The customer builds analysers and small freeze dryers. They need a portable backing pump: a two-stage, oil-sealed rotary vane vacuum pump that stands in a bay of the instrument or on a bench. They will take 4,000 a year.

What they ask for:
- At least 4.5 m³/h, and 0.001 mbar or lower once warm.
- It runs day and night, in rooms from 15 to 40 °C.
- Water vapour from the dryers must not collect in the oil. The user wants to turn this function on and off by hand from the front, because the analysers need the best vacuum.
- If the power fails, no oil may be drawn into their vacuum line. The line has its own shut-off valve.
- The exhaust goes into their extraction duct, which can stand 0.4 bar above the air outside.
- Inlet and outlet are DN 25 ISO-KF. Most sites connect from above, some from the sides.
- The bay is 550 mm long, 210 wide and 290 high, hoses not counted. The limit on mass is 28 kg, and one person must be able to lift the pump.
- The mains is 230 V single-phase and sags to 190 V. The cord is their own, with a C13 plug.
- A 12 mm test finger must not reach moving or live parts.
- The oil level is read, and the oil drained, from the front.
- Wear parts should be renewable without taking the motor off.

Clean air, water vapour and oil mist are all it sees; corrosive gas is not asked for.

We should aim at 520 euros for parts and labour. The maker builds small machines and assembles by hand. It has no stamping tools, and no plant to seal or leak-test vacuum bodies, so that work goes out.

# The design

**What the brief comes down to**

- Speed: 4.5 m³/h at 1,450 rpm is 52 cm³ a turn.
- Pressure: every joint of the stages holds 1 bar, and up to 1.5 bar where it faces the casing. I size the casing for 0.5 bar.
- Lifting: I aim at 25 kg, so 25 × 9.81 = 245 N on the handle. A carrying handle must hold four times the weight (IEC 61010-1), so I size it and the housing wall that it catches under for 4 × 245 = 980 N.
- Heat: I assume oil at 70 °C, so clearances must survive a rise of 50 K.

**Design decisions**

1. **Direct drive at 1,450 rpm.** A belt drive at 500 rpm needs 150 cm³ a turn, so stators and rotors nearly three times as heavy, with 28 kg allowed. At 2,900 rpm the stages halve, but the vane tips run at 9.7 m/s instead of 4.9, which is poor for a pump that never rests.

2. **Two rotors joined by a tongue.** On a one-piece shaft the 56 mm drums could not pass the 15 mm middle bearing. The middle plate would have to be split, with a leak between the stages. So each stage has its own rotor, and a 5.92 mm tongue on the first drives a 6 mm slot in the second. The block is a stack: inner plate, first stator, middle plate, second stator, end plate.

3. **A housing in the middle.** The block hangs forward from the central housing into the oil casing, and the motor sits behind. Building the block into the oil casing would save a joint, but hide the vanes. Here the casing pulls off forwards and the motor stays. The shaft seal's seat opens toward the block, because from a seat that opens toward the motor the seal comes out only with the motor off.

4. **Stage sizes.** The bore is 64 mm, the rotor 55.92 and the offset 4. The largest pocket is about 6 cm² × 5 cm, twice a turn: 60 cm³, or 5.2 m³/h. The second stage is 17 mm long and takes 20 cm³. A relief flap on the first stage lets out what the second cannot swallow at high inlet pressure. At the top the rotor clears the bore by 32 − 4 − 27.96 = 0.04 mm.

5. **Iron round steel.** An aluminium stator would be lighter, but over 50 mm and 50 K it grows 0.03 mm more than the steel rotor, which widens the 0.06 mm end clearance by half. Plates and stators are therefore grey iron and the rotors C45.

6. **Vanes.** They are phenolic laminate, 5.92 mm thick. At full reach 8 mm stands out and 11.5 mm stays in the slot. Two springs between each pair give about 0.58 N/mm × 9.55 mm × 2 = 11 N.

7. **Air-free oil for the first stage.** A vane pump on the second rotor's end moves an estimated 0.5 litre a minute. A 0.4 mm jet meters oil into the second stage. The middle bush's oil first gives off its air to the drilling between the stages, then runs into both. Lip seals keep the sump out of the stages at the outer journals.

8. **Stopping without flooding.** A sprung ball closes the oil feed when oil pressure ends. Its spring gives 1.4 N on a 3 mm seat, 7.1 mm², or 2 bar. Vacuum in the stages and 0.4 bar in the exhaust duct make 1.4 bar at most. As the customer's line has a valve, I leave out an inlet valve.

9. **Vapour.** A knob at the front opens a needle and lets air into the second stage during compression, so the exhaust opens before water condenses. A 1 mm hole limits it to about 0.13 litre a second. A check ball stops gas blowing back.

10. **Ports and handle.** The housing has four equal M27 × 1.5 openings, two on top and one on each side. Two take the ports and two take plugs, so a site can move its lines. The handle slides up 37 mm to give 46 mm of finger room, and drops below the inlet's face when released. At 980 N each hook takes 490 N, 43 mm from the middle. With the pull spread over 70 mm, the bar bends with 490 × (43 − 17.5) = 12,500 N·mm. Moist glass-filled nylon breaks at about 100 N/mm², and I allow half. A bar 10 mm high would reach 12,500 / 190 = 66, so it is 12 mm high, which gives 12,500 / 285 = 44. The housing wall takes each hook about 10 mm from a screw boss, on a strip 14 mm wide and 4 thick: 490 × 10 / 37 = 130 N/mm², where A380 yields at about 160.

11. **Exhaust and casing.** At 0.5 bar the area inside the casing's O-ring, 124 × 161 mm, pushes with about 1,000 N, or 250 N on each of four M6 screws. Even without its fins, the side wall, 149 mm high and about 4 thick, bends at only 0.5 × 0.05 × (149 / 4)² = 35 N/mm². A baffle over the valves turns spray down. The extraction duct takes the remaining mist, so there is no filter.

12. **Motor and mains.** With 0.4 bar in the exhaust duct, gas work is below 1.4 bar × 1.45 l/s = 203 W. The 550 W motor leaves the rest for friction and cold oil. It gives 3.6 N·m; the coupling's spider carries 17. The pump's hub clamps the 12 mm shaft without a key, because a key's corners would stand 7.8 mm from the axis and not pass the 15 mm bush when the rotor is drawn out forwards. The clamp's M6 screw, at 10 N·m, pulls with 10 / (0.2 × 0.006) = 8,300 N and grips with at least 0.1 × 8,300 × 0.012 = 10 N·m. I take 2.5 × 3.6 = 9 N·m as the most that the motor gives when it starts or stalls. A fan on the coupling cools housing and flange. A C14 inlet, a fuse holder and a two-pole switch sit on a steel panel under the hood.

**Bought parts**

Motor with thermal protector, capacitor, coupling, lip seals, O-rings, balls, dowels, screws, feet, inlet, switch, fuse holder and clips. The motor has the standard IEC 80 B14 flange and shaft.

**Making, at 4,000 a year**

- Housing, flange, casing, base: die-cast A380, then milled. Milling such hollow bodies from solid would not fit into 520 euros, and 4,000 a year pay for the dies. The castings need draft, even walls and stock on sealing faces. The housing goes out for resin sealing and a leak test.
- Plates and stators: sand-cast, milled, bored and ground. Dowel holes are reamed.
- Bushes: turned bronze, pressed in, then bored from the plate's dowel holes.
- Rotors: turned, slotted, hardened at the seals and ground.
- Vanes: milled from laminate. Oil pump body: milled from iron bar, with round inside corners.
- Springs: coiled. Wires: cut, stripped and crimped, with no solder.
- Ports, plugs, ballast tube and needle: turned, with reliefs at the outside threads.
- Hood, cowl, cover, sight glass, handle, fan, knob and ballast plate: injection-moulded, with draft.
- Baffle, valve stops, screen, glass frame and panel: laser-cut, and bent where needed, as there are no stamping tools.
- Flaps and gaskets: cut with a steel-rule die.

**Assembly**

1. Press and bore the bushes; wash the plates; fit seals and plugs.
2. Pair rotors and stators for 0.03 to 0.05 mm at the top of the bore.
3. Press the shaft seal into the housing from the front, stack the block over dowels and tighten four long M6 screws.
4. Add oil pump, flaps and baffle.
5. Clamp the pump's hub on the shaft at 10 N·m; fit spider, handle, and the motor with its flange and fan.
6. Fit casing, sight glass, ballast valve, ports, cover and base.
7. Wire the panel on the bench, mount it, and lay the motor's wires.
8. Close cowl and hood, test earth and insulation, fill with 0.85 litre of oil and run.

**Check against the brief**

- 4.5 m³/h: not shown yet. Displacement is 5.2 m³/h, so leaks, slip and the inlet's drag may take 13%; speed at the inlet to be tested. If they take more, the first stage must be longer.
- 0.001 mbar: to be tested; the rating aimed at is 0.0005 with the ballast shut.
- Continuous running at 15 to 40 °C: to be tested. Cold oil may pass the jet at only about 5 cm³ a minute. Before release I must work out whether that seals and oils the second stage, or enlarge the jet, and whether the oil stays at 70 °C in a room at 40.
- Water vapour: control from the front met; capacity to be tested.
- No oil in the line: to be tested, with the ballast shut. If it is open when power fails, air enters the stages and the customer's valve must protect the line. Whether it closes by itself is still to be asked; if not, the pump needs an inlet valve.
- 0.4 bar exhaust: casing sized for 0.5 bar; tightness to be tested.
- DN 25 ISO-KF, from above or the sides: met, by 40 mm flanges with a 26.2 mm recess (ISO 2861).
- Bay: met, at 488 mm long with the knob open, 184 wide with both lines at the sides, 258 high with the handle up. The C13 plug enters from the right; with a line on the left side too, room for the plug and its cord, about 50 mm, is to be tested. If it is short, the customer must be asked for an angled plug.
- 28 kg: not shown yet. 25 kg is the aim, and the masses of all pieces and the oil have to be added up. Lifting by one person is to be tested: the pump hangs about 12° nose down, because the handle stands behind its centre of gravity. If one person can't manage that, the handle must move forwards. Before release the handle and its housing wall are to be tested at 980 N.
- 190 V: met by the motor's range of 170 to 254 V; cold start to be tested at 190 V, once the motor's maker has given the starting torque there. C13 cord: met.
- Test finger: to be tested. The flange's side vents are up to 12.2 mm high, with a guard bar behind each; the air slots under the housing are 8.5 mm wide, those in the cowl's end 4.5 mm.
- Oil read and drained from the front: met; the front cover is pulled off to drain.
- Wear parts with the motor on: met for vanes, flaps, both stage seals and the shaft seal. For the rear stage seal and the shaft seal the base comes off too. A long 5 mm key, 5.8 mm over its corners, then passes an air slot under the housing, at least 7.5 mm wide, and loosens the hub's clamp. The rotor draws out forwards, and the hub stays in the spider. Missed for the spider, which wears too: the pump's hub can move only 5 mm forwards and its jaws are 14 mm long, so the spider comes out only with the motor off. This stays open: the housing needs more room and an opening for it, or the customer must agree to the exception, which I have yet to ask.
- 520 euros: not costed; part prices and assembly hours have to be summed before release. Die-cast bodies, a standard motor flange and plain bushes serve it.

design.py (build123d, millimetres) builds the pieces and their assembly, and ends with product, the parts list, where each made piece names the folder of its shop programs. Its other words: bodies: what moves as one, the first standing still; joins: how the copies of a body hold; joints: a tree, each at 0 in the pose drawn; after: joints that move first; holds_by: the pair that keeps a setting, or hand, or load; stops: copies that meet at the end of a range; followers: pushed along until they touch; springs: their two ends; order: each copy with the way it comes from, and how far; show: about six seconds of the product at work; along: threaded on before the wire is fixed; pushed: stays until it is moved on; limbs: a latch, tab or flap that bends as part of its piece; yearly: how many are made in a year; spec: the ratings, loads, sizes and flows of such a product; harnesses: wires and cables with their ends, holds and runs, cut to length; fills: oil, gas, sand, potting or vacuum in a vessel, not drawn. Part 1 of 3:

FILE: design.py
"""Two-stage oil-sealed rotary vane vacuum pump, 5 m3/h.

Pieces along the shaft are drawn with x to the right, y up from the shaft and z forward; at() stands them in the product.
"""
from collections import namedtuple
from math import asin, cos, degrees, radians, sin, sqrt, tan

from build123d import *


# kind: drill, flat, ream, bore, seat (a bore with a lead-in), tap or ring (an O-ring's groove).
# They start in the face that looks toward out, at level; points are its other two coordinates.
Holes = namedtuple("Holes", "kind d depth points level out pitch", defaults=("+Z", 0))
Groove = namedtuple("Groove", "width depth start end level out", defaults=("+Z",))
Band = namedtuple("Band", "corners level out")  # an O-ring's groove round clockwise (x, y, radius) corners
WAYS = {"+X": (1, 0, 0), "-X": (-1, 0, 0), "+Y": (0, 1, 0), "-Y": (0, -1, 0), "+Z": (0, 0, 1), "-Z": (0, 0, -1)}
COARSE = {4: 0.7, 5: 0.8, 6: 1, 8: 1.25}
UP, DOWN = (Align.CENTER, Align.CENTER, Align.MIN), (Align.CENTER, Align.CENTER, Align.MAX)
CUT = Mode.SUBTRACT
RING_W, RING_DEPTH, PORT_RING, DUCT_RING = 2.5, 1.5, 30, 17  # grooves that squeeze a cord of 2 by 25%
SEAT_LEAD, SEAT_ANGLE, SHAFT_ANGLE = 0.8, 30, 25  # lead-ins for seals and bushes

SHAFT_HEIGHT, HALF, TOP = 105, 67, 95
DRAFT = 0.6
SLOPE = tan(radians(DRAFT))

# Pump block: 60 and 20 cm3 a turn, 5.2 m3/h at 1450 rpm
BORE, OFFSET, ROTOR_D, JOURNAL, END_PLAY = 64, 4, 55.92, 14.97, 0.03
INNER_T, FIRST_L, MIDDLE_T, SECOND_L, END_T = 17, 50, 26, 17, 18
FIRST_Z = INNER_T
MIDDLE_Z = FIRST_Z + FIRST_L
SECOND_Z = MIDDLE_Z + MIDDLE_T
END_Z = SECOND_Z + SECOND_L
BLOCK_L = END_Z + END_T
BLOCK_HALF, BLOCK_BOTTOM, DECK, DECK_STOCK = 51, -49, 50, 2.5
WELL_W, WELL_FLOOR, VALVE_X = 36, 40, 11
TIES = [(-24, 42), (24, 42), (32, -35), (-32, -35)]
DOWELS, DOWEL_L, DOWEL_SEAT = [(-41, -14), (41, -14)], 40, 6  # three in line, shut in between housing and end plate
BLOCK_RING = [(52.5, 34, 12), (0, -104, 35.5), (-52.5, 34, 12)]  # O-ring 85 x 2, round bore and ports, inside the screws and dowels
PORT_X, BUSH_D, BUSH_TIGHT, BUSH_BORE, BUSH_L, MIDDLE_BUSH_L = 37, 21, 0.04, 15, 10, 25
BUSH_SINK, OILWAY_W, OILWAY_TO = (MIDDLE_T - MIDDLE_BUSH_L) / 2, 2, 8.3
STAGE_SEAL_D, STAGE_SEAL_W, STAGE_SEAL_SINK = 25, 6, 6.2  # pressure lip seals that keep the sump out of the stages
INLET, TRANSFER_OUT, TRANSFER_IN = (-PORT_X, 22), (19, 25), (-22, 25)
BALLAST, OIL_FEED, OIL_SPILL, OIL_PICKUP = (30, 26.5), (36, 8), (45, -3), (-14, -37)
OIL_JET, JET_D, GALLERY_D, GALLERY_Z = (28, OIL_FEED[1]), 0.4, 5, 20  # the jet passes about 50 cm3 of warm oil a minute
BALL_D, BALL_SEAT, BALL_POCKET, BALL_SPRING_D = 5, 3, 12, 4.5
BALL_SINK = sqrt(BALL_D**2 - BALL_SEAT**2) / 2
SLOT_W, SLOT_ROOT, VANE_T, VANE_H = 6, 8, 5.92, 19.5
VANE_PLAY = {FIRST_L: 0.07, SECOND_L: 0.04}  # at each end, cold: the laminate grows more than the iron
VANE_TIP = sqrt((BORE / 2 - VANE_T / 2) ** 2 - OFFSET**2) + VANE_T / 2
SPRING_HOLE, SPRING_SEAT = 4, 5
TONGUE_Z, TONGUE_L, CENTRE_HOLE = 11, 6, 3
DRIVE_D = 12
OIL_BORE, OIL_OFFSET, OIL_ROTOR, OIL_DEPTH, OIL_SLOT, OIL_VANE_L = 15, 0.98, 12.92, 6, 4, 14.75  # 0.5 litre a minute
OIL_IN, OIL_OUT, OIL_BEND = (-6.5, 3), (6.5, 3), (OIL_PICKUP[0], 3)
OIL_BODY, OIL_BODY_T = [(x, y, 6) for x, y in ((-24, -45), (-24, 18), (50, 18), (50, -16), (3, -16), (3, -45))], 11
OIL_SCREWS, OIL_DOWELS = [(-5, OIL_PICKUP[1]), (-16, 12), (33, -5)], [(-3, -24), (44, 12)]
FLAP_L, FLAP_W, FLAP_T, FLAP_SET, SPACER_D = 35, 15, 1.5, 1.2, 8  # the valve screw tightens on a steel spacer in the flap
# Bent sheet: thickness, inside radius, straight legs, angles between them
STOP_FOLD = (1.5, 1.5, (16, 17), (12,))
BAFFLE_FOLD = (1, 1, (16, 10, 58, 6), (90, -90, -60))
BAFFLE_X, BAFFLE_L, BAFFLE_EDGE, BAFFLE_SCREWS = -46, 96, 7, (10, 40)
# Coil springs: wire, outside, active coils, free length, fitted length
VANE_SPRING = (0.5, 3.8, 30, 44, round(2 * (VANE_TIP - VANE_H + SPRING_SEAT), 2))  # keeps the tips on the bore against the exhaust pressure
OIL_SPRING = (0.35, BALL_SPRING_D, 8, 14.5, 8.38)  # holds 2 bar, so the oil feed stays shut when the pump stands under vacuum
SPILL_SPRING = (0.4, BALL_SPRING_D, 8, 13, 8.32)  # spills the surplus to the sump at 2.6 bar
CHECK_SPRING = (0.3, BALL_SPRING_D, 9, 10, 8.44)
KNOB_SPRING = (1.2, 17, 3, 25, 16)

# Oil casing
CASING_L, CASING_BOTTOM, CASING_WALL, PARTING = 192, -75, 5, -6
FIN_PITCH, FIN_T, FIN_H, FINS, NOTCHED_FINS, RIB_H = 10.8, 4.6, 6.5, 17, 5, 6
GASKET_T, GASKET_SET = 1, 0.8
CASING_SCREWS = [(-58, 85), (58, 85), (58, -66), (-58, -66)]
ROOM_W, ROOM_H, ROOM_R, ROOM_DRAFT, ROOM_Y = 112, 149, 25, 0.7, (TOP + CASING_BOTTOM) / 2
LAND_W, LAND_H, LAND_R = 124, 161, 31  # the line of an O-ring 162 x 2
CASING_RING = [(x * LAND_W / 2, ROOM_Y + y * LAND_H / 2, LAND_R) for x, y in ((-1, -1), (-1, 1), (1, 1), (1, -1))]
GLASS = (-21.5, BALLAST[1])
GLASS_W, GLASS_H, GLASS_T, SIGHT_W, SIGHT_H = 42, 98, 4, 18, 74
FRAME_T, FRAME_WINDOW = 1.2, 22
GLASS_SCREWS = [(x, y) for x in (-15, 15) for y in (-42, 0, 42)]
DRAIN, DRAIN_BOSS, FILL = (GLASS[0], -55), 11, (GLASS[0], 162.7)
PLUG_D, PLUG_PITCH, PLUG_RING = 16, 1.5, 1.5  # DIN 908 on a DIN 7603 ring
COVER_W, COVER_TOP, COVER_BOTTOM, COVER_BACK, COVER_T, COVER_WALL = 52, 107, -79, -73, 16, 2.2
WINDOW_W, WINDOW_H, WINDOW_Z = 23, 74, 8.5
LUG_FIN, BARB, CLIP_Y = 6, 0.8, CASING_BOTTOM - 0.1

# Gas ballast valve
PLATE_W, PLATE_H, PLATE_T, PLATE_SEAT = 45, 47, 10, 6
PLATE_SCREWS = [(15, 15.5), (-15, -15.5)]
KNOB_D, KNOB_H = 28, 9
PLATE_WALL, KNOB_LIFT, KNOB_LIP = 2.5, 2.4, 1.5  # the knob's lip stops under the plate after three turns
KNOB_NOTCHES, KNOB_NOTCH_D = 4, 4  # air passes the lip here when the knob is open to its stop
TUBE_D, TUBE_NECK, TUBE_NECK_L, TUBE_SPIGOT, TUBE_SPIGOT_L = 12, 10, 9, 10.04, 10
TUBE_END = CASING_L + PLATE_T
TUBE_L = TUBE_END - BLOCK_L + TUBE_SPIGOT_L
NEEDLE_M, NEEDLE_THREAD_L, NEEDLE_SEAT, SEAT_D, TUBE_BORE, TUBE_BORE_L = 5, 8.5, 11, 2, 7, 68
NEEDLE_HEAD, NEEDLE_IN, HUB_Z = 6, 7.2, (2, 7)

# Central housing and motor flange
HOUSING_L, HOUSING_BOTTOM, HOUSING_WALL, HOUSING_FACE = 72, -81, 4, 6
BULGE, LEAN, FLARE_Z, FLARE_IN = 80.5, 6.5, -38, 12.5
PORT_Z, SIDE_PORT_Y, SPOT = -22, 65, 0.5
PORT_M, PORT_PITCH, PORT_THREAD_L, CHAMBER_D, DUCT_D = 27, 1.5, 11, 25, 14
KF_D, KF_RIM, KF_BACK, KF_RECESS, KF_DEPTH, KF_TUBE = 40, 3, 15, 26.2, 2.5, 28  # DN 25 ISO-KF, ISO 2861
INLET_H, OUTLET_H, COLLAR_D, COLLAR_Z, COLLAR_FLATS = 29, 22, 34, (1.5, 9), 32
PORT_BORE, SCREEN_BORE, SCREEN_SINK, SCREEN_D, SCREEN_T = 20, 22, 8, 21.7, 0.5
CIRCLIP_GROOVE, CIRCLIP_SLOT, CIRCLIP_Z = 23, 1.1, INLET_H - SCREEN_SINK + SCREEN_T  # DIN 472
SIDE_PLUG_D, SIDE_PLUG_T, PLUG_SLOT = 38, 2.5, Groove(1.5, 1.2, (-13, 0), (13, 0), 2.5)
SEAL_D, SEAL_W, SEAL_SINK, SEAL_BOSS = 26, 7, 7.5, 12  # DIN 3760, fitted from the block's side, so that the motor stays on
FLANGE_L, FLANGE_PLATE, VENT_H, VENT_PITCH, VENT_L = 26, 6, 12.2, 15, 19
MOTOR_Z = -HOUSING_L - FLANGE_L
RAIL_X = 28
FLANGE_SCREWS = [(-RAIL_X, 86), (RAIL_X, 86), (RAIL_X, -72), (-RAIL_X, -72)]
SLEEVES, SLEEVE_D, SLEEVE_L = FLANGE_SCREWS[::2], 8, 12  # hollow dowels that centre the motor flange
BASE_SCREWS = [(x, y) for x in (-RAIL_X, RAIL_X) for y in (9, 42)]
MOTOR_SPIGOT, MOTOR_CIRCLE, MOTOR_SHAFT_D, MOTOR_SHAFT_L, MOTOR_KEY, MOTOR_KEY_TOP = 80, 100, 19, 40, 6, 12  # IEC 60072 frame 80 B14
MOTOR_SCREWS = [(MOTOR_CIRCLE / 2 * cos(radians(a)), MOTOR_CIRCLE / 2 * sin(radians(a))) for a in range(45, 360, 90)]
HANDLE_T, HANDLE_TOP, HANDLE_BAR, HANDLE_GAP, HANDLE_REST, HANDLE_PLAY = 13.4, 116, 12, 49, 78, 0.3
HANDLE_LEG, HANDLE_FOOT, HANDLE_LIFT, HANDLE_EDGE = 61, 27, 37, 2
HOOK_Y = TOP - HOUSING_WALL - HANDLE_LIFT

# Drive: jaw coupling size 19
COUPLING_D, HUB_L, JAW_GAP, SET_SCREW_Z = 40, 25, 16, 10
MOTOR_HUB_Z = MOTOR_Z + MOTOR_SHAFT_L - HUB_L
PUMP_HUB_Z = MOTOR_HUB_Z + 2 * HUB_L + JAW_GAP
CLAMP, CLAMP_SEAT, CLAMP_SLIT, CLAMP_BITE = (-13, 12), 7, 1.5, 0.04  # the M6 screw that closes the pump hub on the shaft
FAN_D, FAN_L, FAN_BORE = 112, 15, COUPLING_D - 0.09  # pressed on the motor hub, and driven by the motor's key

# Motor, cowl and hood
MOTOR_L, MOTOR_TOP, MOTOR_FIN_PITCH = 126, 70, 14
COWL_L, COWL_CUP, COWL_BULGE, COWL_BOTTOM, COWL_SKIRT, SEAM, COWL_WALL = 169, 47, 83, -86, 34, 57, 2.5
COWL_Z = MOTOR_Z - 2
GUARD_RIBS, GUARD_PITCH, GUARD_TOP = 19, 7, -58
COWL_SCREWS = [(-52, 46), (52, 46), (52, -52), (-52, -52)]
HOOD_H, HOOD_LEAN, HOOD_FRONT_LEAN, HOOD_BACK_LEAN, HOOD_WALL = 81, 9, 11, 2, 2.5
HOOD_HALF = COWL_BULGE - SEAM * tan(radians(LEAN))
HOOD_WINDOW_Y, HOOD_WINDOW_Z, HOOD_STEP_W, HOOD_STEP, HOOD_DIMPLE = (81, 159), (30, 67), 102, 12.8, (0, 90)
TONGUES = [(-56, SEAM + 1.5), (56, SEAM + 1.5)]
PANEL_T, PANEL_X, PANEL_Y, PANEL_L, PANEL_TAB = 2, -45, 178, 84, (5, 85)
PANEL_FOLD = (PANEL_T, 2, (107.5, 55), (90 + HOOD_LEAN,))
TAB_FOLD = (PANEL_T, 2, (PANEL_L, 42), (90 + HOOD_BACK_LEAN,))
PANEL_SCREWS, TAB_SCREWS, TAB_SCREW_UP = [(12, 38), (72, 38)], (20, 70), 30
PANEL_EARTHS, FUSE, CLINCH = [(75, 72), (15, 72)], (45, 72), {3: (4.2, 6.3, 1.5), 4: (5.4, 7.9, 2)}  # clinch nuts: hole, body, height
UNIT_UP, SWITCH_Y, MAINS_Y = 31, 22, 58
CORD_EYES = (MAINS_Y - 18, MAINS_Y + 18)  # they anchor the clip that keeps the plug in
FOAM_H, FOAM_WEB, FOAM_T, FOAM_SET = 48, 5.5, 5, 3.5  # seals the panel to the hood's window
SWITCH_CUT, MAINS_CUT = (22, 28.7), (27.5, 20)  # rocker switch; IEC 60320 C14 inlet

# Terminals and what holds the wires
CAPACITOR, EARTH, BOARD = (-31, 110, -36), (36, -29), (28, -61)  # on the motor; the capacitor leaves the fingers room behind the switch
BRACKET_W, BRACKET_T, BRACKET_EYE = 28, 12, 16
BOARD_W, BOARD_T, STUD_PITCH, STUD_L, STUD_COLLAR = 32, 8, 16, 10, 2
TERMINALS = {name: (x * STUD_PITCH / 2, y * STUD_PITCH / 2) for name, x, y in (("U1", -1, -1), ("U2", 1, -1), ("CA1", -1, 1), ("CA2", 1, 1))}
SPADE_W, SPADE_T, SPADE_L, SPADE_GRIP = 6.3, 0.8, 8, 6  # IEC 61210 push-on tabs
LUG_T, TOOTHED_T, WASHER_T, LOCK_T = 0.8, 0.5, 0.8, 0.9  # an M4 ring terminal's tongue, and the washers that it lies between
P_CLIP_D, P_CLIP_W, P_CLIP_T, P_CLIP_LINER, P_CLIP_RIM, P_CLIP_REACH = 6, 9, 0.5, 1.2, 1, 10  # DIN 3016 P-clip round three wires
P_CLIP_R, P_CLIP_LEGS = P_CLIP_D / 2 + P_CLIP_LINER + P_CLIP_T, 2.1 * P_CLIP_T
PANEL_CLIP, MOTOR_CLIP = (34, 38), (6, -62)
PANEL_FORKS = {"fuse fork": [8, 231, 221], "switch fork": [8, 219, 221]}  # where wires part, in the product
MOTOR_FORKS = {"capacitor fork": [-1, 204, 182], "supply fork": [-4, 182, 184]}

# Base
BASE_W, BASE_L, BASE_Y, BASE_Z, BASE_EDGE, BASE_H, BASE_WALL = 150, 260, 35, 3, 10, 15, 3.5
RAIL_TOP = SHAFT_HEIGHT + HOUSING_BOTTOM - BASE_Z
FEET = [(x, BASE_Y + y) for x in (-53, 53) for y in (-114, 114)]
FOOT_H, FOOT_SEAT = 10, 2.8


def shifted(points, by):
    return [(x + by[0], y + by[1]) for x, y in points]


def through(t):
    """Tie screw and dowel holes of a piece of the block."""
    return [Holes("drill", 6.6, t + 1, TIES, t), Holes("ream", 6, t + 1, DOWELS, t)]


def joint(level, out):
    """O-ring groove and pry slots of a plate's face."""
    return [Band(BLOCK_RING, level, out), *[Groove(6, 2, (side * (BLOCK_HALF - 4), 41), (side * (BLOCK_HALF + 2), 41), level, out) for side in (-1, 1)]]


def bearing_seats(level, out, depth):
    """A lip seal next to the stage, and the bush behind it in the oil."""
    return [Holes("seat", STAGE_SEAL_D, STAGE_SEAL_SINK, [(0, 0)], level, out), Holes("seat", BUSH_D, depth, [(0, 0)], level - STAGE_SEAL_SINK * WAYS[out][2], out)]


def valve_holes(length):
    return [Holes("drill", 8, 17, [(VALVE_X, length / 2)], WELL_FLOOR, "+Y"), Holes("tap", 4, 8.5, [(-VALVE_X, length / 2)], WELL_FLOOR, "+Y")]


def port_holes(points, level, out):
    """Spot face, O-ring groove and thread of a port."""
    return [Holes("flat", KF_D + 1, SPOT, points, level, out), Holes("ring", PORT_RING + 2 * RING_W, SPOT + RING_DEPTH, points, level, out),
            Holes("tap", PORT_M, PORT_THREAD_L + 3, points, level, out, PORT_PITCH)]


# What is machined into the castings
INNER_CUTS = [*through(INNER_T), *joint(INNER_T, "+Z"), *bearing_seats(INNER_T, "+Z", BUSH_L + 2), Holes("drill", DUCT_D, INNER_T + 1, [INLET], INNER_T),
              Groove(6, 2, (0, DECK + 1), (0, BLOCK_BOTTOM - 2), 0, "-Z")]  # the groove leads oil up to the bush and its two seals, and their air out at the top
FIRST_CUTS = [*through(FIRST_L), Holes("bore", BORE, FIRST_L + 1, [(0, -OFFSET)], FIRST_L), *valve_holes(FIRST_L),
              Groove(DUCT_D, 28, INLET, (-22, 12), 0, "-Z"), Groove(10, 14, TRANSFER_OUT, (15, 20), FIRST_L),
              Holes("tap", 4, 8.5, [(BAFFLE_X + BAFFLE_EDGE, z) for z in BAFFLE_SCREWS], DECK, "+Y")]
MIDDLE_CUTS = [*through(MIDDLE_T), *joint(0, "-Z"), *joint(MIDDLE_T, "+Z"), Holes("seat", BUSH_D, MIDDLE_T + 1, [(0, 0)], MIDDLE_T),
               Holes("flat", 10, 18, [TRANSFER_OUT], 0, "-Z"), Holes("flat", 10, 18, [TRANSFER_IN], MIDDLE_T),
               Holes("drill", 9, BLOCK_HALF + TRANSFER_OUT[0], [(TRANSFER_IN[1], MIDDLE_T / 2)], -BLOCK_HALF, "-X"),
               Holes("tap", 10, 11, [(TRANSFER_IN[1], MIDDLE_T / 2)], -BLOCK_HALF, "-X", 1),
               Holes("drill", GALLERY_D, BLOCK_HALF - 5, [(OIL_FEED[1], GALLERY_Z)], BLOCK_HALF, "+X"),  # the gallery feeds jet and bush
               Holes("tap", 6, 8, [(OIL_FEED[1], GALLERY_Z)], BLOCK_HALF, "+X"),
               Holes("drill", BALL_SEAT, MIDDLE_T - GALLERY_Z, [OIL_FEED], MIDDLE_T), Holes("drill", JET_D, 3.7, [OIL_JET], MIDDLE_T),
               Holes("drill", GALLERY_D, 40, [(0, MIDDLE_T / 2)], DECK - 1, "+Y"),  # the bush's oil gives off its air to the transfer drilling, then runs into both stages
               Holes("tap", 8, 10, [(0, MIDDLE_T / 2)], DECK - 1, "+Y", 1),
               Holes("drill", 5, MIDDLE_T + 1, [(VALVE_X, WELL_FLOOR + 3)], MIDDLE_T)]  # oil from the exhaust valve's well covers the relief valve too
SECOND_CUTS = [*through(SECOND_L), Holes("bore", BORE, SECOND_L + 1, [(0, -OFFSET)], SECOND_L), *valve_holes(SECOND_L),
               Groove(10, 10, TRANSFER_IN, (-18, 18), 0, "-Z"), Holes("flat", BALL_D + 1, BALL_POCKET, [BALLAST, OIL_FEED, OIL_SPILL], SECOND_L),
               Groove(3, 3, BALLAST, (27, 11), SECOND_L), Groove(3, 6, OIL_SPILL, (BLOCK_HALF + 1, OIL_SPILL[1]), SECOND_L),
               Holes("drill", BALL_SEAT, SECOND_L - BALL_POCKET + 1, [OIL_FEED], 0, "-Z")]
END_CUTS = [through(END_T)[0], Holes("ream", 6, DOWEL_SEAT, DOWELS, 0, "-Z"), *joint(0, "-Z"), *bearing_seats(0, "-Z", BUSH_L + 0.2),
            Holes("ream", 13, END_T + 1, [(0, 0)], 0, "-Z"), Groove(2.5, 2, (-4, 2), OIL_IN, END_T),  # the notch keeps the seal at the oil pump's suction
            Holes("ream", 10, TUBE_SPIGOT_L + 0.5, [BALLAST], END_T), Holes("drill", BALL_SEAT, END_T + 1, [BALLAST, OIL_FEED, OIL_SPILL], 0, "-Z"),
            Holes("tap", 4, 10.5, OIL_SCREWS, END_T), Holes("ream", 4, DOWEL_SEAT, OIL_DOWELS, END_T)]
OIL_BODY_CUTS = [Holes("bore", OIL_BORE, OIL_DEPTH, [(0, -OIL_OFFSET)], 0, "-Z"), Holes("ream", 4, DOWEL_SEAT + 0.5, OIL_DOWELS, 0, "-Z"),
                 *[Groove(5, 5, a, b, 0, "-Z") for a, b in ((OIL_BEND, OIL_IN), (OIL_OUT, OIL_FEED), (OIL_FEED, OIL_SPILL))],
                 Groove(6, 7, OIL_PICKUP, OIL_BEND, 0, "-Z"), Holes("drill", 4.5, OIL_BODY_T + 1, OIL_SCREWS, 0, "-Z"),
                 Holes("drill", 7, OIL_BODY_T + 1, [OIL_PICKUP], 0, "-Z"), Holes("flat", 10, 2, [OIL_PICKUP], OIL_BODY_T)]
MIDDLE_BUSH_CUTS = [Holes("drill", 2, 4, [(0, GALLERY_Z - BUSH_SINK)], -BUSH_D / 2 - BUSH_TIGHT, "-Y"),
                    Holes("drill", 3, 4, [(0, MIDDLE_BUSH_L / 2)], BUSH_D / 2 + BUSH_TIGHT, "+X")]
CASING_CUTS = [Holes("drill", 6.6, 9, CASING_SCREWS, 0, "-Z"), Band(CASING_RING, 0, "-Z"),
               Holes("tap", 4, 8.5, shifted(GLASS_SCREWS, GLASS) + shifted(PLATE_SCREWS, BALLAST), CASING_L),
               Holes("drill", TUBE_D + 0.3, CASING_WALL + 1, [BALLAST], CASING_L), Holes("flat", TUBE_D + 3, 2.6, [BALLAST], CASING_L),
               Holes("flat", 23, SPOT, [DRAIN], CASING_L), Holes("tap", PLUG_D, 14.5, [DRAIN], CASING_L, "+Z", PLUG_PITCH),
               Holes("tap", PLUG_D, 16, [FILL], TOP, "+Y", PLUG_PITCH)]
HOUSING_CUTS = [Holes("tap", 6, 13.5, CASING_SCREWS + TIES, 0), Holes("ream", 6, DOWEL_SEAT, DOWELS, 0),
                Holes("drill", 18, SEAL_BOSS + 1, [(0, 0)], 0), Holes("seat", SEAL_D, SEAL_SINK, [(0, 0)], 0),
                Holes("ream", SLEEVE_D, SLEEVE_L / 2, SLEEVES, -HOUSING_L, "-Z"),
                Holes("drill", DUCT_D, -PORT_Z, [INLET], 0), Holes("drill", 18, -PORT_Z, [(PORT_X, SIDE_PORT_Y)], 0),
                Holes("ring", DUCT_RING + 2 * RING_W, RING_DEPTH, [INLET], 0), Holes("tap", 6, 21, FLANGE_SCREWS, -HOUSING_L, "-Z"),
                Holes("tap", 6, 18, [(x, -y) for x, y in BASE_SCREWS], HOUSING_BOTTOM, "-Y"),
                *port_holes([(-PORT_X, PORT_Z), (PORT_X, PORT_Z)], TOP, "+Y"),
                *port_holes([(SIDE_PORT_Y, PORT_Z)], HALF, "+X"), *port_holes([(SIDE_PORT_Y, PORT_Z)], -HALF, "-X"),
                *[h for level, out in ((HALF, "+X"), (-HALF, "-X"))
                  for h in (Holes("flat", 10, 1, [(38, PORT_Z)], level, out), Holes("tap", 5, 7, [(38, PORT_Z)], level, out))]]
FLANGE_CUTS = [Holes("bore", MOTOR_SPIGOT, FLANGE_PLATE + 1, [(0, 0)], FLANGE_PLATE), Holes("ream", SLEEVE_D, SLEEVE_L / 2 + 0.5, SLEEVES, FLANGE_L),
               Holes("drill", 6.6, FLANGE_PLATE + 1, MOTOR_SCREWS, 0, "-Z"), Holes("drill", 6.6, FLANGE_L + 1, FLANGE_SCREWS, 0, "-Z"),
               Holes("drill", 6.2, FLANGE_PLATE + 1, TONGUES, 0, "-Z")]
BASE_CUTS = [Holes("drill", 6.6, 12, BASE_SCREWS, RAIL_TOP), Holes("tap", 4, 8.5, FEET, BASE_H - 1)]
PANEL_CUTS = [Holes("drill", CLINCH[m][0], PANEL_T + 1, places, PANEL_T) for m, places in ((4, PANEL_EARTHS), (3, [FUSE]))]
TUBE_CUTS = [Holes("drill", 1, 3.5, [(0, -7.6)], TUBE_NECK / 2, "+Y")]  # meters 0.13 litre of air a second
FAN_CUTS = [Holes("bore", FAN_BORE, FAN_L, [(0, 0)], FAN_L), Holes("drill", 6, 5, [(0, SET_SCREW_Z)], COUPLING_D / 2 + 3.2, "+Y")]


def spot(point, level, out):
    """A point of a face, in space."""
    k = "XYZ".index(out[1])
    return Vector(*point[:k], level, *point[k:])


def pilot(h):
    """Diameter and depth of the hole that is drilled first."""
    pitch = h.pitch or COARSE.get(h.d, 0)
    return {"tap": (round(h.d - pitch, 2), h.depth + 2 * pitch), "ream": (h.d - 0.2, h.depth + 1)}.get(h.kind, (h.d, h.depth))


def machine(cuts):
    """Cuts holes and grooves into the part that is being built."""
    for c in cuts:
        if isinstance(c, Band):
            add(Pos(0, 0, c.level) * swept(c.corners, Face.make_rect(2 * RING_DEPTH, RING_W)), mode=CUT)
            continue
        if isinstance(c, Groove):
            a, b = Vector(c.start), Vector(c.end)
            with BuildSketch(Plane.XY.offset(c.level)) as slot:
                SlotCenterPoint((a + b) / 2, b, c.width)
            extrude(slot.sketch, -c.depth * WAYS[c.out][2], mode=CUT)
            continue
        with Locations(*[Plane(spot(p, c.level, c.out), z_dir=WAYS[c.out]) for p in c.points]):
            if c.kind == "ring":
                add(Pos(0, 0, -c.depth) * ring(c.d - 2 * RING_W, c.d, c.depth), mode=CUT)
            else:
                for d, depth in {(c.d, c.depth), pilot(c)}:
                    Cylinder(d / 2, depth, align=DOWN, mode=CUT)
            if c.kind == "seat":
                Cone(c.d / 2, c.d / 2 + SEAT_LEAD * tan(radians(SEAT_ANGLE)), SEAT_LEAD, align=DOWN, mode=CUT)


def rounded(w, h, r, *places):
    with BuildSketch() as s, Locations(*places or [(0, 0)]):
        RectangleRounded(w, h, r)
    return s.sketch


def discs(d, *places):
    with BuildSketch() as s, Locations(*places or [(0, 0)]):
        Circle(d / 2)
    return s.sketch


def cornered(corners):
    """A face within clockwise (x, y, radius) corners."""
    with BuildSketch() as s:
        Polygon(*[c[:2] for c in corners[::-1]], align=None)
        for x, y, r in corners:
            fillet(s.vertices().sort_by_distance((x, y, 0))[0], r)
    return s.sketch


def swept(corners, section):
    """A section led once round an outline."""
    path = cornered(corners).wire()
    with BuildPart() as p:
        sweep(Plane(path @ 0, (0, 0, 1), path % 0) * section, path)
    return p.part


def barrel(half, bottom, top, r, lean=LEAN, widest=0, crown=150):
    """An outline whose sides lean in above and below its widest line."""
    side = [(half - abs(y - widest) * tan(radians(lean)), y) for y in (bottom, widest, top)]
    with BuildSketch() as s:
        Polygon(*side, *[(-x, y) for x, y in side[::-1]], align=None)
        fillet([v for v in s.vertices() if abs(v.Y - widest) > 1], r)
        if crown:
            fillet([v for v in s.vertices() if abs(v.Y - widest) < 1], crown)
    return s.sketch


def drafted(outline, z0, z1, angle=DRAFT, edge=0, plane=Plane.XY):
    """Each face of an outline drawn from z0 to z1, narrowing by the draft angle, its far edge rounded."""
    solids, axis = [], Axis(plane.origin, plane.z_dir * (z1 - z0))
    for face in outline.faces():
        with BuildPart() as p:
            extrude(plane.offset(z0) * face, abs(z1 - z0), dir=axis.direction)
            draft(p.faces().sort_by(axis)[1:-1], Plane(plane.offset(z0).origin, z_dir=axis.direction), angle)
            if edge:
                fillet(p.faces().sort_by(axis)[-1].edges(), edge)
        solids += p.solids()
    return solids


def turned(profile):
    """Revolves (radius, z) points about z, into the part that is being built."""
    with BuildSketch(Plane.XZ) as s:
        Polygon(*profile, align=None)
    revolve(s.sketch.faces(), Axis.Z)


def folded(t, r, legs, angles):
    """The section of a bent strip that starts along x, its underside on y = 0."""
    with BuildSketch() as s:
        with BuildLine() as middle:
            end = Line((0, t / 2), (legs[0], t / 2))
            for leg, angle in zip(legs[1:], angles):
                arc = JernArc(end @ 1, end % 1, r + t / 2, angle)
                end = Line(arc @ 1, arc @ 1 + (arc % 1) * leg)
        trace(middle.edges(), t)
    return s.sketch


def flange_point(fold, up):
    """The point on the outside of a strip's second leg, so far beyond the bend."""
    t, r, legs, (angle,) = fold
    a = radians(angle)
    return legs[0] + (r + t) * sin(a) + up * cos(a), (r + t) * (1 - cos(a)) + up * sin(a)


# ---- Pump block

def block_blank(t, stock=0, stator=False):
    top = DECK + DECK_STOCK if stator else DECK - 1
    with BuildSketch() as outline:
        with Locations((0, (top + BLOCK_BOTTOM) / 2)):
            Rectangle(2 * BLOCK_HALF, top - BLOCK_BOTTOM)
        fillet(outline.vertices().group_by(Axis.Y)[0], 28)
        fillet(outline.vertices().group_by(Axis.Y)[-1], 5)
    return drafted(outline.sketch, -stock, t + stock, 1.1)


def block_piece(t, cuts, stator=False):
    with BuildPart() as p:
        add(block_blank(t, stator=stator))
        if stator:  # the plates dam the well, so that the valve lies under oil
            with Locations((0, DECK + 10, 0)):
                Box(3 * BLOCK_HALF, 20, t, align=UP, mode=CUT)
            with Locations((0, WELL_FLOOR + 10, 0)):
                Box(WELL_W, 20, t, align=UP, mode=CUT)
        machine(cuts)
    return p.part


def make_inner_plate():
    return block_piece(INNER_T, INNER_CUTS)


def make_first_stator():
    return block_piece(FIRST_L, FIRST_CUTS, stator=True)


def make_middle_plate():
    return block_piece(MIDDLE_T, MIDDLE_CUTS)


def make_second_stator():
    return block_piece(SECOND_L, SECOND_CUTS, stator=True)


def make_end_plate():
    return block_piece(END_T, END_CUTS)


def bush_profile(length):
    r = (BUSH_D + BUSH_TIGHT) / 2
    return [(r - 0.3, 0), (r, 0.8), (r, length)]


def bush(length):
    """Into the part that is being built. It is bored to size after pressing, from its plate's dowel holes."""
    turned([(BUSH_BORE / 2, 0), *bush_profile(length), (BUSH_BORE / 2, length)])
    Box(OILWAY_TO, OILWAY_W, length, align=(Align.MIN, Align.CENTER, Align.MIN), mode=CUT)


def make_bush():
    with BuildPart() as p:
        bush(BUSH_L)
    return p.part


BUSH_WAIST_D, BUSH_WAIST_W = BUSH_D - 2, 2
BUSH_WAIST_Z = GALLERY_Z - BUSH_SINK - BUSH_WAIST_W / 2


def make_middle_bush():
    with BuildPart() as p:
        bush(MIDDLE_BUSH_L)
        add(Pos(0, 0, BUSH_WAIST_Z) * ring(BUSH_WAIST_D, BUSH_D + 1, BUSH_WAIST_W), mode=CUT)
        machine(MIDDLE_BUSH_CUTS)
    return p.part


def lead_in(d):
    """The length of the cone that leads a seal's lip from diameter d onto a journal."""
    return (JOURNAL - d) / 2 / tan(radians(SHAFT_ANGLE))


def drum(length):
    return [(JOURNAL, END_PLAY), (ROTOR_D, END_PLAY), (ROTOR_D, length - END_PLAY), (JOURNAL, length - END_PLAY)]


# Rotors as (diameter, z), from the motor's end
DRIVE_Z, OIL_ROTOR_Z = PUMP_HUB_Z - FIRST_Z, SECOND_L + STAGE_SEAL_SINK + BUSH_L
FIRST_ROTOR = [(DRIVE_D, DRIVE_Z - HUB_L), (DRIVE_D, DRIVE_Z), (JOURNAL, DRIVE_Z + lead_in(DRIVE_D)), *drum(FIRST_L), (JOURNAL, FIRST_L + TONGUE_Z + TONGUE_L)]
SECOND_ROTOR = [(JOURNAL, TONGUE_Z + 0.3 - MIDDLE_T), *drum(SECOND_L), (JOURNAL, OIL_ROTOR_Z - lead_in(OIL_ROTOR)), (OIL_ROTOR, OIL_ROTOR_Z),
                (OIL_ROTOR, SECOND_L + END_T + OIL_DEPTH - 0.1)]


def spring_places(length):
    return length / 4, 3 * length / 4


def rotor(steps, length):
    """The slotted drum with its journals, into the part that is being built."""
    turned([(0, steps[0][1]), *[(d / 2, z) for d, z in steps], (0, steps[-1][1])])
    with PolarLocations(SLOT_ROOT + BORE / 4, 2):
        Box(BORE / 2, SLOT_W, length, align=UP, mode=CUT)
    machine([Holes("drill", SPRING_HOLE, 2 * SLOT_ROOT, [(0, z) for z in spring_places(length)], SLOT_ROOT, "+X")])


def make_first_rotor():
    with BuildPart() as p:
        rotor(FIRST_ROTOR, FIRST_L)
        chamfer(p.edges().group_by(Axis.Z)[0] + p.edges().group_by(Axis.Z)[-1], 0.5)
        with Locations((0, 0, FIRST_L + TONGUE_Z)), GridLocations(1, VANE_T + 10, 1, 2):
            Box(20, 10, TONGUE_L, align=UP, mode=CUT)  # the tongue drives the second rotor
        with Locations(Pos(0, 0, FIRST_ROTOR[0][1]), Pos(0, 0, FIRST_ROTOR[-1][1]) * Rot(180, 0, 0)):
            Cone(CENTRE_HOLE * tan(radians(30)), 0, CENTRE_HOLE, align=UP, mode=CUT)
    return p.part


def make_second_rotor():
    with BuildPart() as p:
        rotor(SECOND_ROTOR, SECOND_L)
        chamfer(p.edges().group_by(Axis.Z)[0] + p.edges().group_by(Axis.Z)[-1], 0.5)
        with Locations((0, 0, SECOND_ROTOR[0][1])):
            Box(20, SLOT_W, TONGUE_L, align=UP, mode=CUT)
        with Locations((0, 0, SECOND_L + END_T)):
            Box(20, OIL_SLOT, OIL_DEPTH, align=UP, mode=CUT)  # this end is the oil pump's rotor
    return p.part


def vane(length):
    with BuildPart() as p:
        with BuildSketch(Plane.XY.offset(VANE_PLAY[length])), Locations((-VANE_T / 2, 0)):
            Circle(VANE_T / 2)
            Rectangle(VANE_H - VANE_T / 2, VANE_T, align=(Align.MAX, Align.CENTER))
        extrude(amount=length - 2 * VANE_PLAY[length])
        machine(vane_holes(length))
    return p.part


def vane_holes(length):
    return [Holes("flat", SPRING_HOLE, SPRING_SEAT, [(0, z) for z in spring_places(length)], -VANE_H, "-X")]


def make_long_vane():
    return vane(FIRST_L)


def make_short_vane():
    return vane(SECOND_L)


OIL_VANE_T, OIL_VANE_H = OIL_SLOT - 0.06, OIL_DEPTH - 0.1


def make_oil_vane():
    with BuildPart() as p:
        with BuildSketch():
            SlotOverall(OIL_VANE_L, OIL_VANE_T)
        extrude(amount=OIL_VANE_H)
    return p.part


def make_oil_pump_body():
    with BuildPart() as p:
        extrude(cornered(OIL_BODY), OIL_BODY_T)
        machine(OIL_BODY_CUTS)
    return p.part


FLAP_HOLE = (FLAP_L / 2 - VALVE_X, 0)


def make_valve_flap():
    with BuildPart() as p:
        extrude(rounded(FLAP_L, FLAP_W, 1, (FLAP_L / 2, 0)), FLAP_T)
        with Locations(FLAP_HOLE):
            Hole(SPACER_D / 2)
    return p.part


def make_valve_stop():
    with BuildPart() as p:
        extrude(Plane.XZ * folded(*STOP_FOLD), FLAP_W / 2, both=True)
        with Locations(FLAP_HOLE):
            Hole(2.25)
    return p.part


BAFFLE_HOLES = [(BAFFLE_EDGE, BAFFLE_L / 2 - z) for z in BAFFLE_SCREWS]


def make_baffle():
    with BuildPart() as p:
        extrude(Plane.XZ * folded(*BAFFLE_FOLD), BAFFLE_L / 2, both=True)
        with Locations(*BAFFLE_HOLES):
            Hole(2.25)
    return p.part


def ring(bore, outside, length):
    with BuildPart() as p:
        Cylinder(outside / 2, length, align=UP)
        Hole(bore / 2)
    return p.part


def coil(wire, outside, coils, free, fitted):
    return ring(outside - 2 * wire, outside, fitted)


def make_vane_spring():
    return coil(*VANE_SPRING)


def make_oil_valve_spring():
    return coil(*OIL_SPRING)


def make_spill_spring():
    return coil(*SPILL_SPRING)


def make_check_spring():
    return coil(*CHECK_SPRING)


def make_knob_spring():
    return coil(*KNOB_SPRING)


# ---- Oil casing and what it carries

def fin_z(k):
    """The middle of a fin, counted from the front."""
    return CASING_L - FIN_T / 2 - k * FIN_PITCH


def gap_half(y):
    return (FIN_PITCH - FIN_T) / 2 + abs(y - PARTING) * SLOPE


def casing_outline(inset=0, r=10):
    return barrel(HALF - inset, CASING_BOTTOM + inset, TOP - inset, r, DRAFT, PARTING, 0)


def casing_casting(stock=0):
    with BuildPart() as p:
        extrude(Pos(0, 0, -stock) * casing_outline(), CASING_L + stock)
        with BuildSketch(Plane.YZ), Locations(*[(0, fin_z(k + 0.5)) for k in range(FINS)]):
            for y0, y1 in ((PARTING + RIB_H / 2, TOP + 1), (CASING_BOTTOM - 1, PARTING - RIB_H / 2)):
                Polygon((y0, -gap_half(y0)), (y1, -gap_half(y1)), (y1, gap_half(y1)), (y0, gap_half(y0)), align=None)
        extrude(amount=HALF + 1, both=True, mode=CUT)
        with BuildSketch(Plane.XY.offset(fin_z(FINS - 0.5))):  # room for the screws and their key
            with Locations(*[(x + (6 if x > 0 else -6), y + (6 if y > 0 else -6)) for x, y in CASING_SCREWS]):
                RectangleRounded(27, 27, 7)
        extrude(amount=NOTCHED_FINS * FIN_PITCH, mode=CUT)
        extrude(casing_outline(FIN_H, 30), CASING_L)
        add(drafted(discs(27, FILL), FIN_H + 1 - TOP, -TOP - stock, 2, plane=Plane.XZ))
        add(drafted(rounded(COVER_W - 2 * COVER_WALL - 0.4, 2.2, 0.8, (GLASS[0], fin_z(LUG_FIN))), -TOP, -TOP - 7, 1, plane=Plane.XZ))  # locates the cover
        add(drafted(rounded(ROOM_W, ROOM_H, ROOM_R, (0, ROOM_Y)), -1, CASING_L - CASING_WALL, ROOM_DRAFT, 2), mode=CUT)
        add(drafted(discs(10, *shifted(GLASS_SCREWS, GLASS), *shifted(PLATE_SCREWS, BALLAST)), CASING_L - 1, CASING_L - 13.5, 3))
        add(drafted(discs(24, DRAIN), CASING_L - 1, CASING_L - DRAIN_BOSS, 3))
        add(drafted(rounded(SIGHT_W, SIGHT_H, 6, GLASS), CASING_L + 1, CASING_L - CASING_WALL - 1, 4), mode=CUT)
        with BuildSketch(Plane.XY.offset(CASING_L - 0.6)):  # label panels
            for y0, y1 in ((73, 88), (-70, -7)):
                with Locations((28.5, (y0 + y1) / 2)):
                    Rectangle(46, y1 - y0)
        extrude(amount=2, mode=CUT)
    return p.part


def make_oil_casing():
    with BuildPart() as p:
        add(casing_casting())
        machine(CASING_CUTS)
    return p.part


def glass_border(t, window, r):
    with BuildPart() as p:
        with BuildSketch():
            RectangleRounded(GLASS_W, GLASS_H, 5)
            RectangleRounded(window, SIGHT_H, r, mode=CUT)
            with Locations(*GLASS_SCREWS):
                Circle(2.25, mode=CUT)
        extrude(amount=t)
    return p.part


def make_glass_gasket():
    return glass_border(GASKET_T, SIGHT_W, 6)


def make_glass_frame():
    return glass_border(FRAME_T, FRAME_WINDOW, 3)  # spreads the screws' load on the glass


def make_sight_glass():
    with BuildPart() as p:
        add(drafted(rounded(GLASS_W, GLASS_H, 5), 0, GLASS_T, 1))
        add(drafted(rounded(2, SIGHT_H - 6, 0.9, (-5, 0), (0, 0), (5, 0)), GLASS_T, GLASS_T + 1, 20))
        add(drafted(discs(4.6, *GLASS_SCREWS), 0, GLASS_T, 1), mode=CUT)
    return p.part


def cover_body(inset):
    with BuildPart() as p:
        with BuildSketch(mode=Mode.PRIVATE) as s, Locations((0, (COVER_TOP + COVER_BOTTOM) / 2)):
            Rectangle(COVER_W - 2 * inset, COVER_TOP - COVER_BOTTOM - 2 * inset)
        add(drafted(s.sketch, COVER_BACK, COVER_T - inset))
        fillet(p.edges().group_by(Axis.Z)[-1].sort_by(Axis.Y)[-1], 13 - inset)
        fillet([e for e in p.edges() if abs(e.center().X) > 10 and e.center().Z > COVER_BACK + 1 and e.center().Y > 0], 4 - inset)
    return p.part


TOP_CATCH = fin_z(LUG_FIN + 0.5) + gap_half(TOP) - CASING_L - 0.1
CLIP_CATCH = fin_z(2.5) + gap_half(CASING_BOTTOM) - CASING_L - 0.1


def make_front_cover():
    with BuildPart() as p:
        add(cover_body(0))
        add(cover_body(COVER_WALL), mode=CUT)
        with Locations((0, TOP, 0)):
            Box(2 * COVER_W, 200, 100, align=(Align.CENTER, Align.MAX, Align.MAX), mode=CUT)
        add(drafted(rounded(WINDOW_W + 3.6, WINDOW_H + 3.6, 4.8, (0, GLASS[1])), COVER_T - 1, WINDOW_Z, 1))
        add(drafted(rounded(WINDOW_W, WINDOW_H, 3, (0, GLASS[1])), COVER_T, WINDOW_Z, 1), mode=CUT)
        for y0, y1 in ((3, 31), (39, 48)):  # slots that mark the oil levels
            extrude(Pos(0, 0, COVER_T) * rounded(3.5, y1 - y0, 1, (16.5, (y0 + y1) / 2)), -COVER_WALL, mode=CUT)
        with BuildSketch(*[Plane.YZ.offset(side * (COVER_W - COVER_WALL) / 2) for side in (-1, 1)]):  # barbs behind a fin, ramped both ways
            with Locations((TOP, TOP_CATCH)):
                Polygon((1, 0), (0, 0), (-BARB, -BARB), (-BARB, -1.5), (0, -4), (1, -4), align=None)
        extrude(amount=0.9, both=True)
        with BuildSketch(Plane.YZ), Locations((CLIP_Y, 0)):  # the clip under the front fins; a pull frees it over its ramp
            Polygon((-2, COVER_T - 1), (-1.3, CLIP_CATCH - 5), (-0.3, CLIP_CATCH - 5), (BARB, CLIP_CATCH - 2), (BARB, CLIP_CATCH - BARB),
                    (0, CLIP_CATCH), (0, 0), (BARB, 0), (BARB + 0.3, COVER_T - 1), align=None)
        extrude(amount=6, both=True)
    return p.part


def make_ballast_plate():
    with BuildPart() as p:
        add(drafted(rounded(PLATE_W, PLATE_H, 8), 0, PLATE_T, 1.5, 2))
        with BuildSketch(mode=Mode.PRIVATE) as hollow:
            RectangleRounded(PLATE_W - 5, PLATE_H - 5, 5.5)
            with Locations(*[(1.3 * x, 1.3 * y) for x, y in PLATE_SCREWS]):
                RectangleRounded(19.8, 19.8, 5.4, mode=CUT)
        add(drafted(hollow.sketch, 0, PLATE_T - PLATE_WALL, 1.5), mode=CUT)
        add(drafted(discs(KNOB_D + 1), PLATE_T - PLATE_WALL, PLATE_T, 1), mode=CUT)
        add(drafted(rounded(1.2, 3.5, 0.5, (0, -17.5), (0, 17.5)), PLATE_T, PLATE_T - 0.4, 10), mode=CUT)  # index marks
        add(drafted(discs(9, *PLATE_SCREWS), PLATE_T, PLATE_SEAT, 2), mode=CUT)
        add(drafted(discs(4.7, *PLATE_SCREWS), 0, PLATE_SEAT, 1), mode=CUT)
    return p.part


def make_ballast_knob():
    with BuildPart() as p:
        r, lip = KNOB_D / 2, -PLATE_WALL - KNOB_LIFT
        turned([(0, KNOB_H + 0.5), (r - 3, KNOB_H), (r - 1, KNOB_H - 2), (r - 0.8, lip), (r + KNOB_LIP, lip), (r + KNOB_LIP, lip - KNOB_LIP),
                (r - 3, lip - KNOB_LIP), (r - 3.2, HUB_Z[1]), (5.2, HUB_Z[1]),
                (5, HUB_Z[0]), (NEEDLE_HEAD / 2 - 0.04, HUB_Z[0]), (NEEDLE_HEAD / 2 - 0.04, HUB_Z[1]), (0, HUB_Z[1])])
        with Locations((0, 0, lip)), PolarLocations(r + KNOB_LIP, KNOB_NOTCHES, 180 / KNOB_NOTCHES):
            Cylinder(KNOB_NOTCH_D / 2, KNOB_LIP, align=DOWN, mode=CUT)
        with BuildPart(mode=Mode.PRIVATE) as rib:
            with BuildSketch(Plane.XZ):
                Polygon((r - 2, lip), (r, lip), (r - 0.2, KNOB_H - 1), (r - 2, KNOB_H + 0.8), (6, KNOB_H + 0.8), (5, KNOB_H - 1), (r - 2.5, KNOB_H - 1), align=None)
            extrude(amount=1, both=True)
            add(drafted(rounded(KNOB_D + 4, 1.9, 0.5), lip, KNOB_H + 1), mode=Mode.INTERSECT)
        with PolarLocations(0, 12):
            add(rib.part)
        add(drafted(rounded(2.6, KNOB_D - 5.5, 1), KNOB_H - 1, KNOB_H + 2, 3))
    return p.part


TUBE_PROFILE = [(TUBE_NECK / 2, 0), (TUBE_NECK / 2, -TUBE_NECK_L), (TUBE_D / 2, -TUBE_NECK_L - 1), (TUBE_D / 2, TUBE_SPIGOT_L - TUBE_L),
                (TUBE_SPIGOT / 2, TUBE_SPIGOT_L - TUBE_L), (TUBE_SPIGOT / 2, 1 - TUBE_L), (TUBE_SPIGOT / 2 - 0.3, -TUBE_L)]


def make_ballast_tube():
    core = (NEEDLE_M - COARSE[NEEDLE_M]) / 2
    with BuildPart() as p:
        turned([*TUBE_PROFILE, (TUBE_BORE / 2, -TUBE_L), (TUBE_BORE / 2, TUBE_BORE_L - TUBE_L), (SEAT_D / 2, TUBE_BORE_L + 0.9 - TUBE_L),
                (SEAT_D / 2, -NEEDLE_SEAT), (core, -NEEDLE_SEAT), (core, -NEEDLE_THREAD_L), (NEEDLE_M / 2, -NEEDLE_THREAD_L), (NEEDLE_M / 2, 0)])
        machine(TUBE_CUTS)
    return p.part


NEEDLE_PROFILE = [(SEAT_D / 4, -NEEDLE_SEAT - 1), (SEAT_D * 0.75, 1 - NEEDLE_SEAT), (SEAT_D * 0.75, -NEEDLE_IN),
                  (NEEDLE_M / 2 - 0.6, -NEEDLE_IN), (NEEDLE_M / 2, 0.6 - NEEDLE_IN), (NEEDLE_M / 2, 0.5), (1.9, 0.5), (1.9, HUB_Z[0]),
                  (NEEDLE_HEAD / 2, HUB_Z[0]), (NEEDLE_HEAD / 2, HUB_Z[1])]


def make_ballast_needle():
    with BuildPart() as p:
        turned([(0, -NEEDLE_SEAT - 1), *NEEDLE_PROFILE, (0, HUB_Z[1])])
    return p.part

# ---- Central housing and what it carries

def housing_body(inset):
    """The box with its two flares toward the motor; with an inset, the room in it."""
    with BuildPart() as p:
        box = rounded(2 * (HALF - inset), TOP - HOUSING_BOTTOM - 2 * inset, 10 - inset, (0, (TOP + HOUSING_BOTTOM) / 2))
        if inset:
            add(drafted(box, -HOUSING_L, -HOUSING_FACE, 1.1, 1.5))
        else:
            extrude(box, -HOUSING_L)
        with BuildSketch(Plane.XY.offset(-HOUSING_L), mode=Mode.PRIVATE) as side:
            add(barrel(BULGE - inset, HOUSING_BOTTOM + 1.5 * inset + 0.5, TOP - 1.5 * inset - 0.5, 13))
            with Locations((HALF + 10, 0)):
                Rectangle(50, 300, mode=Mode.INTERSECT)
        run = Vector(-FLARE_IN, 0, HOUSING_L + FLARE_Z) * 1.2
        flare = extrude(side.sketch, run.length, dir=run.normalized())
        mirror(flare, Plane.YZ)
    return p.part


def housing_cores():
    # The cored openings, by the side that they open to
    tops, duct, side = [(-PORT_X, PORT_Z), (PORT_X, PORT_Z)], (INLET[0], PORT_Z), (SIDE_PORT_Y, PORT_Z)
    chamber, = drafted(discs(CHAMBER_D, tops[0]), -TOP - 1, -52, 1.5, 6, Plane.XZ)
    above = [chamber, chamber.mirror(Plane.YZ), *drafted(discs(DUCT_D + 1.5, duct), -56, 8 - INLET[1], 1.2, 5, Plane.XZ)]
    below = drafted(rounded(8.5, 42, 4, (-12, -42), (0, -42), (12, -42)), 1 - HOUSING_BOTTOM, -HOUSING_BOTTOM - 6, 4, plane=Plane.XZ)  # the fan's air inlet
    below += drafted(rounded(6, 20, 2.5, (-RAIL_X, -25.5), (RAIL_X, -25.5)), 1 - HOUSING_BOTTOM, -HOUSING_BOTTOM - 11, 4, plane=Plane.XZ)
    right, left = (drafted(discs(CHAMBER_D - 3, side), way * (HALF + 1), way * (PORT_X + 2), 2, plane=Plane.YZ) for way in (1, -1))
    with BuildSketch() as outline:
        add(rounded(123, 41, 4, (0, 69)) + rounded(15, 30, 3, (INLET[0] - 0.5, 49.6)))
        add(rounded(LAND_W - 5, LAND_H - 5, LAND_R - 2.5, (0, ROOM_Y)), mode=Mode.INTERSECT)
    with BuildPart() as recess:  # leaves an even wall round the ducts
        add(drafted(outline.sketch, 1, -18, 2.5))
        extrude(Plane.XZ.offset(-47) * discs(CHAMBER_D + 7.5, *tops), -50, mode=CUT)
        extrude(Plane.XZ * discs(DUCT_D + 8, duct), -50, mode=CUT)
        for way in (1, -1):
            extrude(Plane.YZ.offset(way * PORT_X) * discs(CHAMBER_D + 7, side), way * HALF, mode=CUT)
    corners = drafted(discs(4.8, *[(way * x, y) for way in (1, -1) for x, y in ((61, 78), (51, 89))]), 1, -11, 2.5)  # outside the O-ring's land
    return {"+Y": above, "-Y": below, "+X": right, "-X": left, "+Z": [*recess.solids(), *corners]}


def housing_casting():
    with BuildPart() as room:
        add(housing_body(HOUSING_WALL))
        add(drafted(discs(14, *TIES), -1, -21, 2, 2), mode=CUT)
        add(drafted(discs(13, *DOWELS), -1, -12, 3, 2), mode=CUT)
        add(drafted(discs(SEAL_D + 10), -1, -SEAL_BOSS, 3, 2), mode=CUT)
        add(drafted(rounded(24, 13, 6, *[(1.1 * x, y) for x, y in CASING_SCREWS[2:]]), -1, -21, 2, 2), mode=CUT)
        add(drafted(rounded(3 * HALF, 60, 5, (0, 74.5)), -1, -21.5, 2, 2), mode=CUT)
        add(drafted(discs(7, *shifted(CASING_SCREWS[:2], (0, 1))), -22, -19, 3))
        add(drafted(rounded(35, 75, 17, (-PORT_X, 83), (PORT_X, 83)), -1, -39, 1.5, 15), mode=CUT)
        add(drafted(rounded(64, 34, 16.5, (-55, SIDE_PORT_Y + 0.5), (55, SIDE_PORT_Y + 0.5)), -1, -38.5, 1.5, 14), mode=CUT)
        add(drafted(rounded(23, 60, 11, (INLET[0], INLET[1] + 17)), -1, -33, 1.5, 9), mode=CUT)
        add(drafted(rounded(14, 24, 6.9, *[(x, y + (5 if y > 0 else -5)) for x, y in FLANGE_SCREWS]), -1, -HOUSING_L - 1, 1.1), mode=CUT)
    with BuildPart() as p:
        add(housing_body(0))
        add(room.part, mode=CUT)
        for cores in housing_cores().values():
            add(cores, mode=CUT)
        add(drafted(discs(SEAL_D - 0.8), 0, 0.3 - SEAL_SINK, 3), mode=CUT)
        add(drafted(discs(7.2, *FLANGE_SCREWS), -HOUSING_L, 10 - HOUSING_L, 2.5), mode=CUT)
        for pair, depth in ((FLANGE_SCREWS[:2], 32), (FLANGE_SCREWS[2:], 22)):
            add(drafted(discs(4.9, *pair), 10 - HOUSING_L, depth - HOUSING_L, 2), mode=CUT)
    return p.part


NOTCH_X, NOTCH_L = HANDLE_GAP - HANDLE_PLAY, HANDLE_T + 2 * HANDLE_PLAY


def make_central_housing():
    with BuildPart() as p:
        add(housing_casting())
        with Locations((0, HANDLE_REST + 15, -HOUSING_L)), GridLocations(2 * NOTCH_X + 40, 1, 2, 1):
            Box(40, 30, NOTCH_L, align=UP, mode=CUT)  # the handle's legs run here
        machine(HOUSING_CUTS)
    return p.part
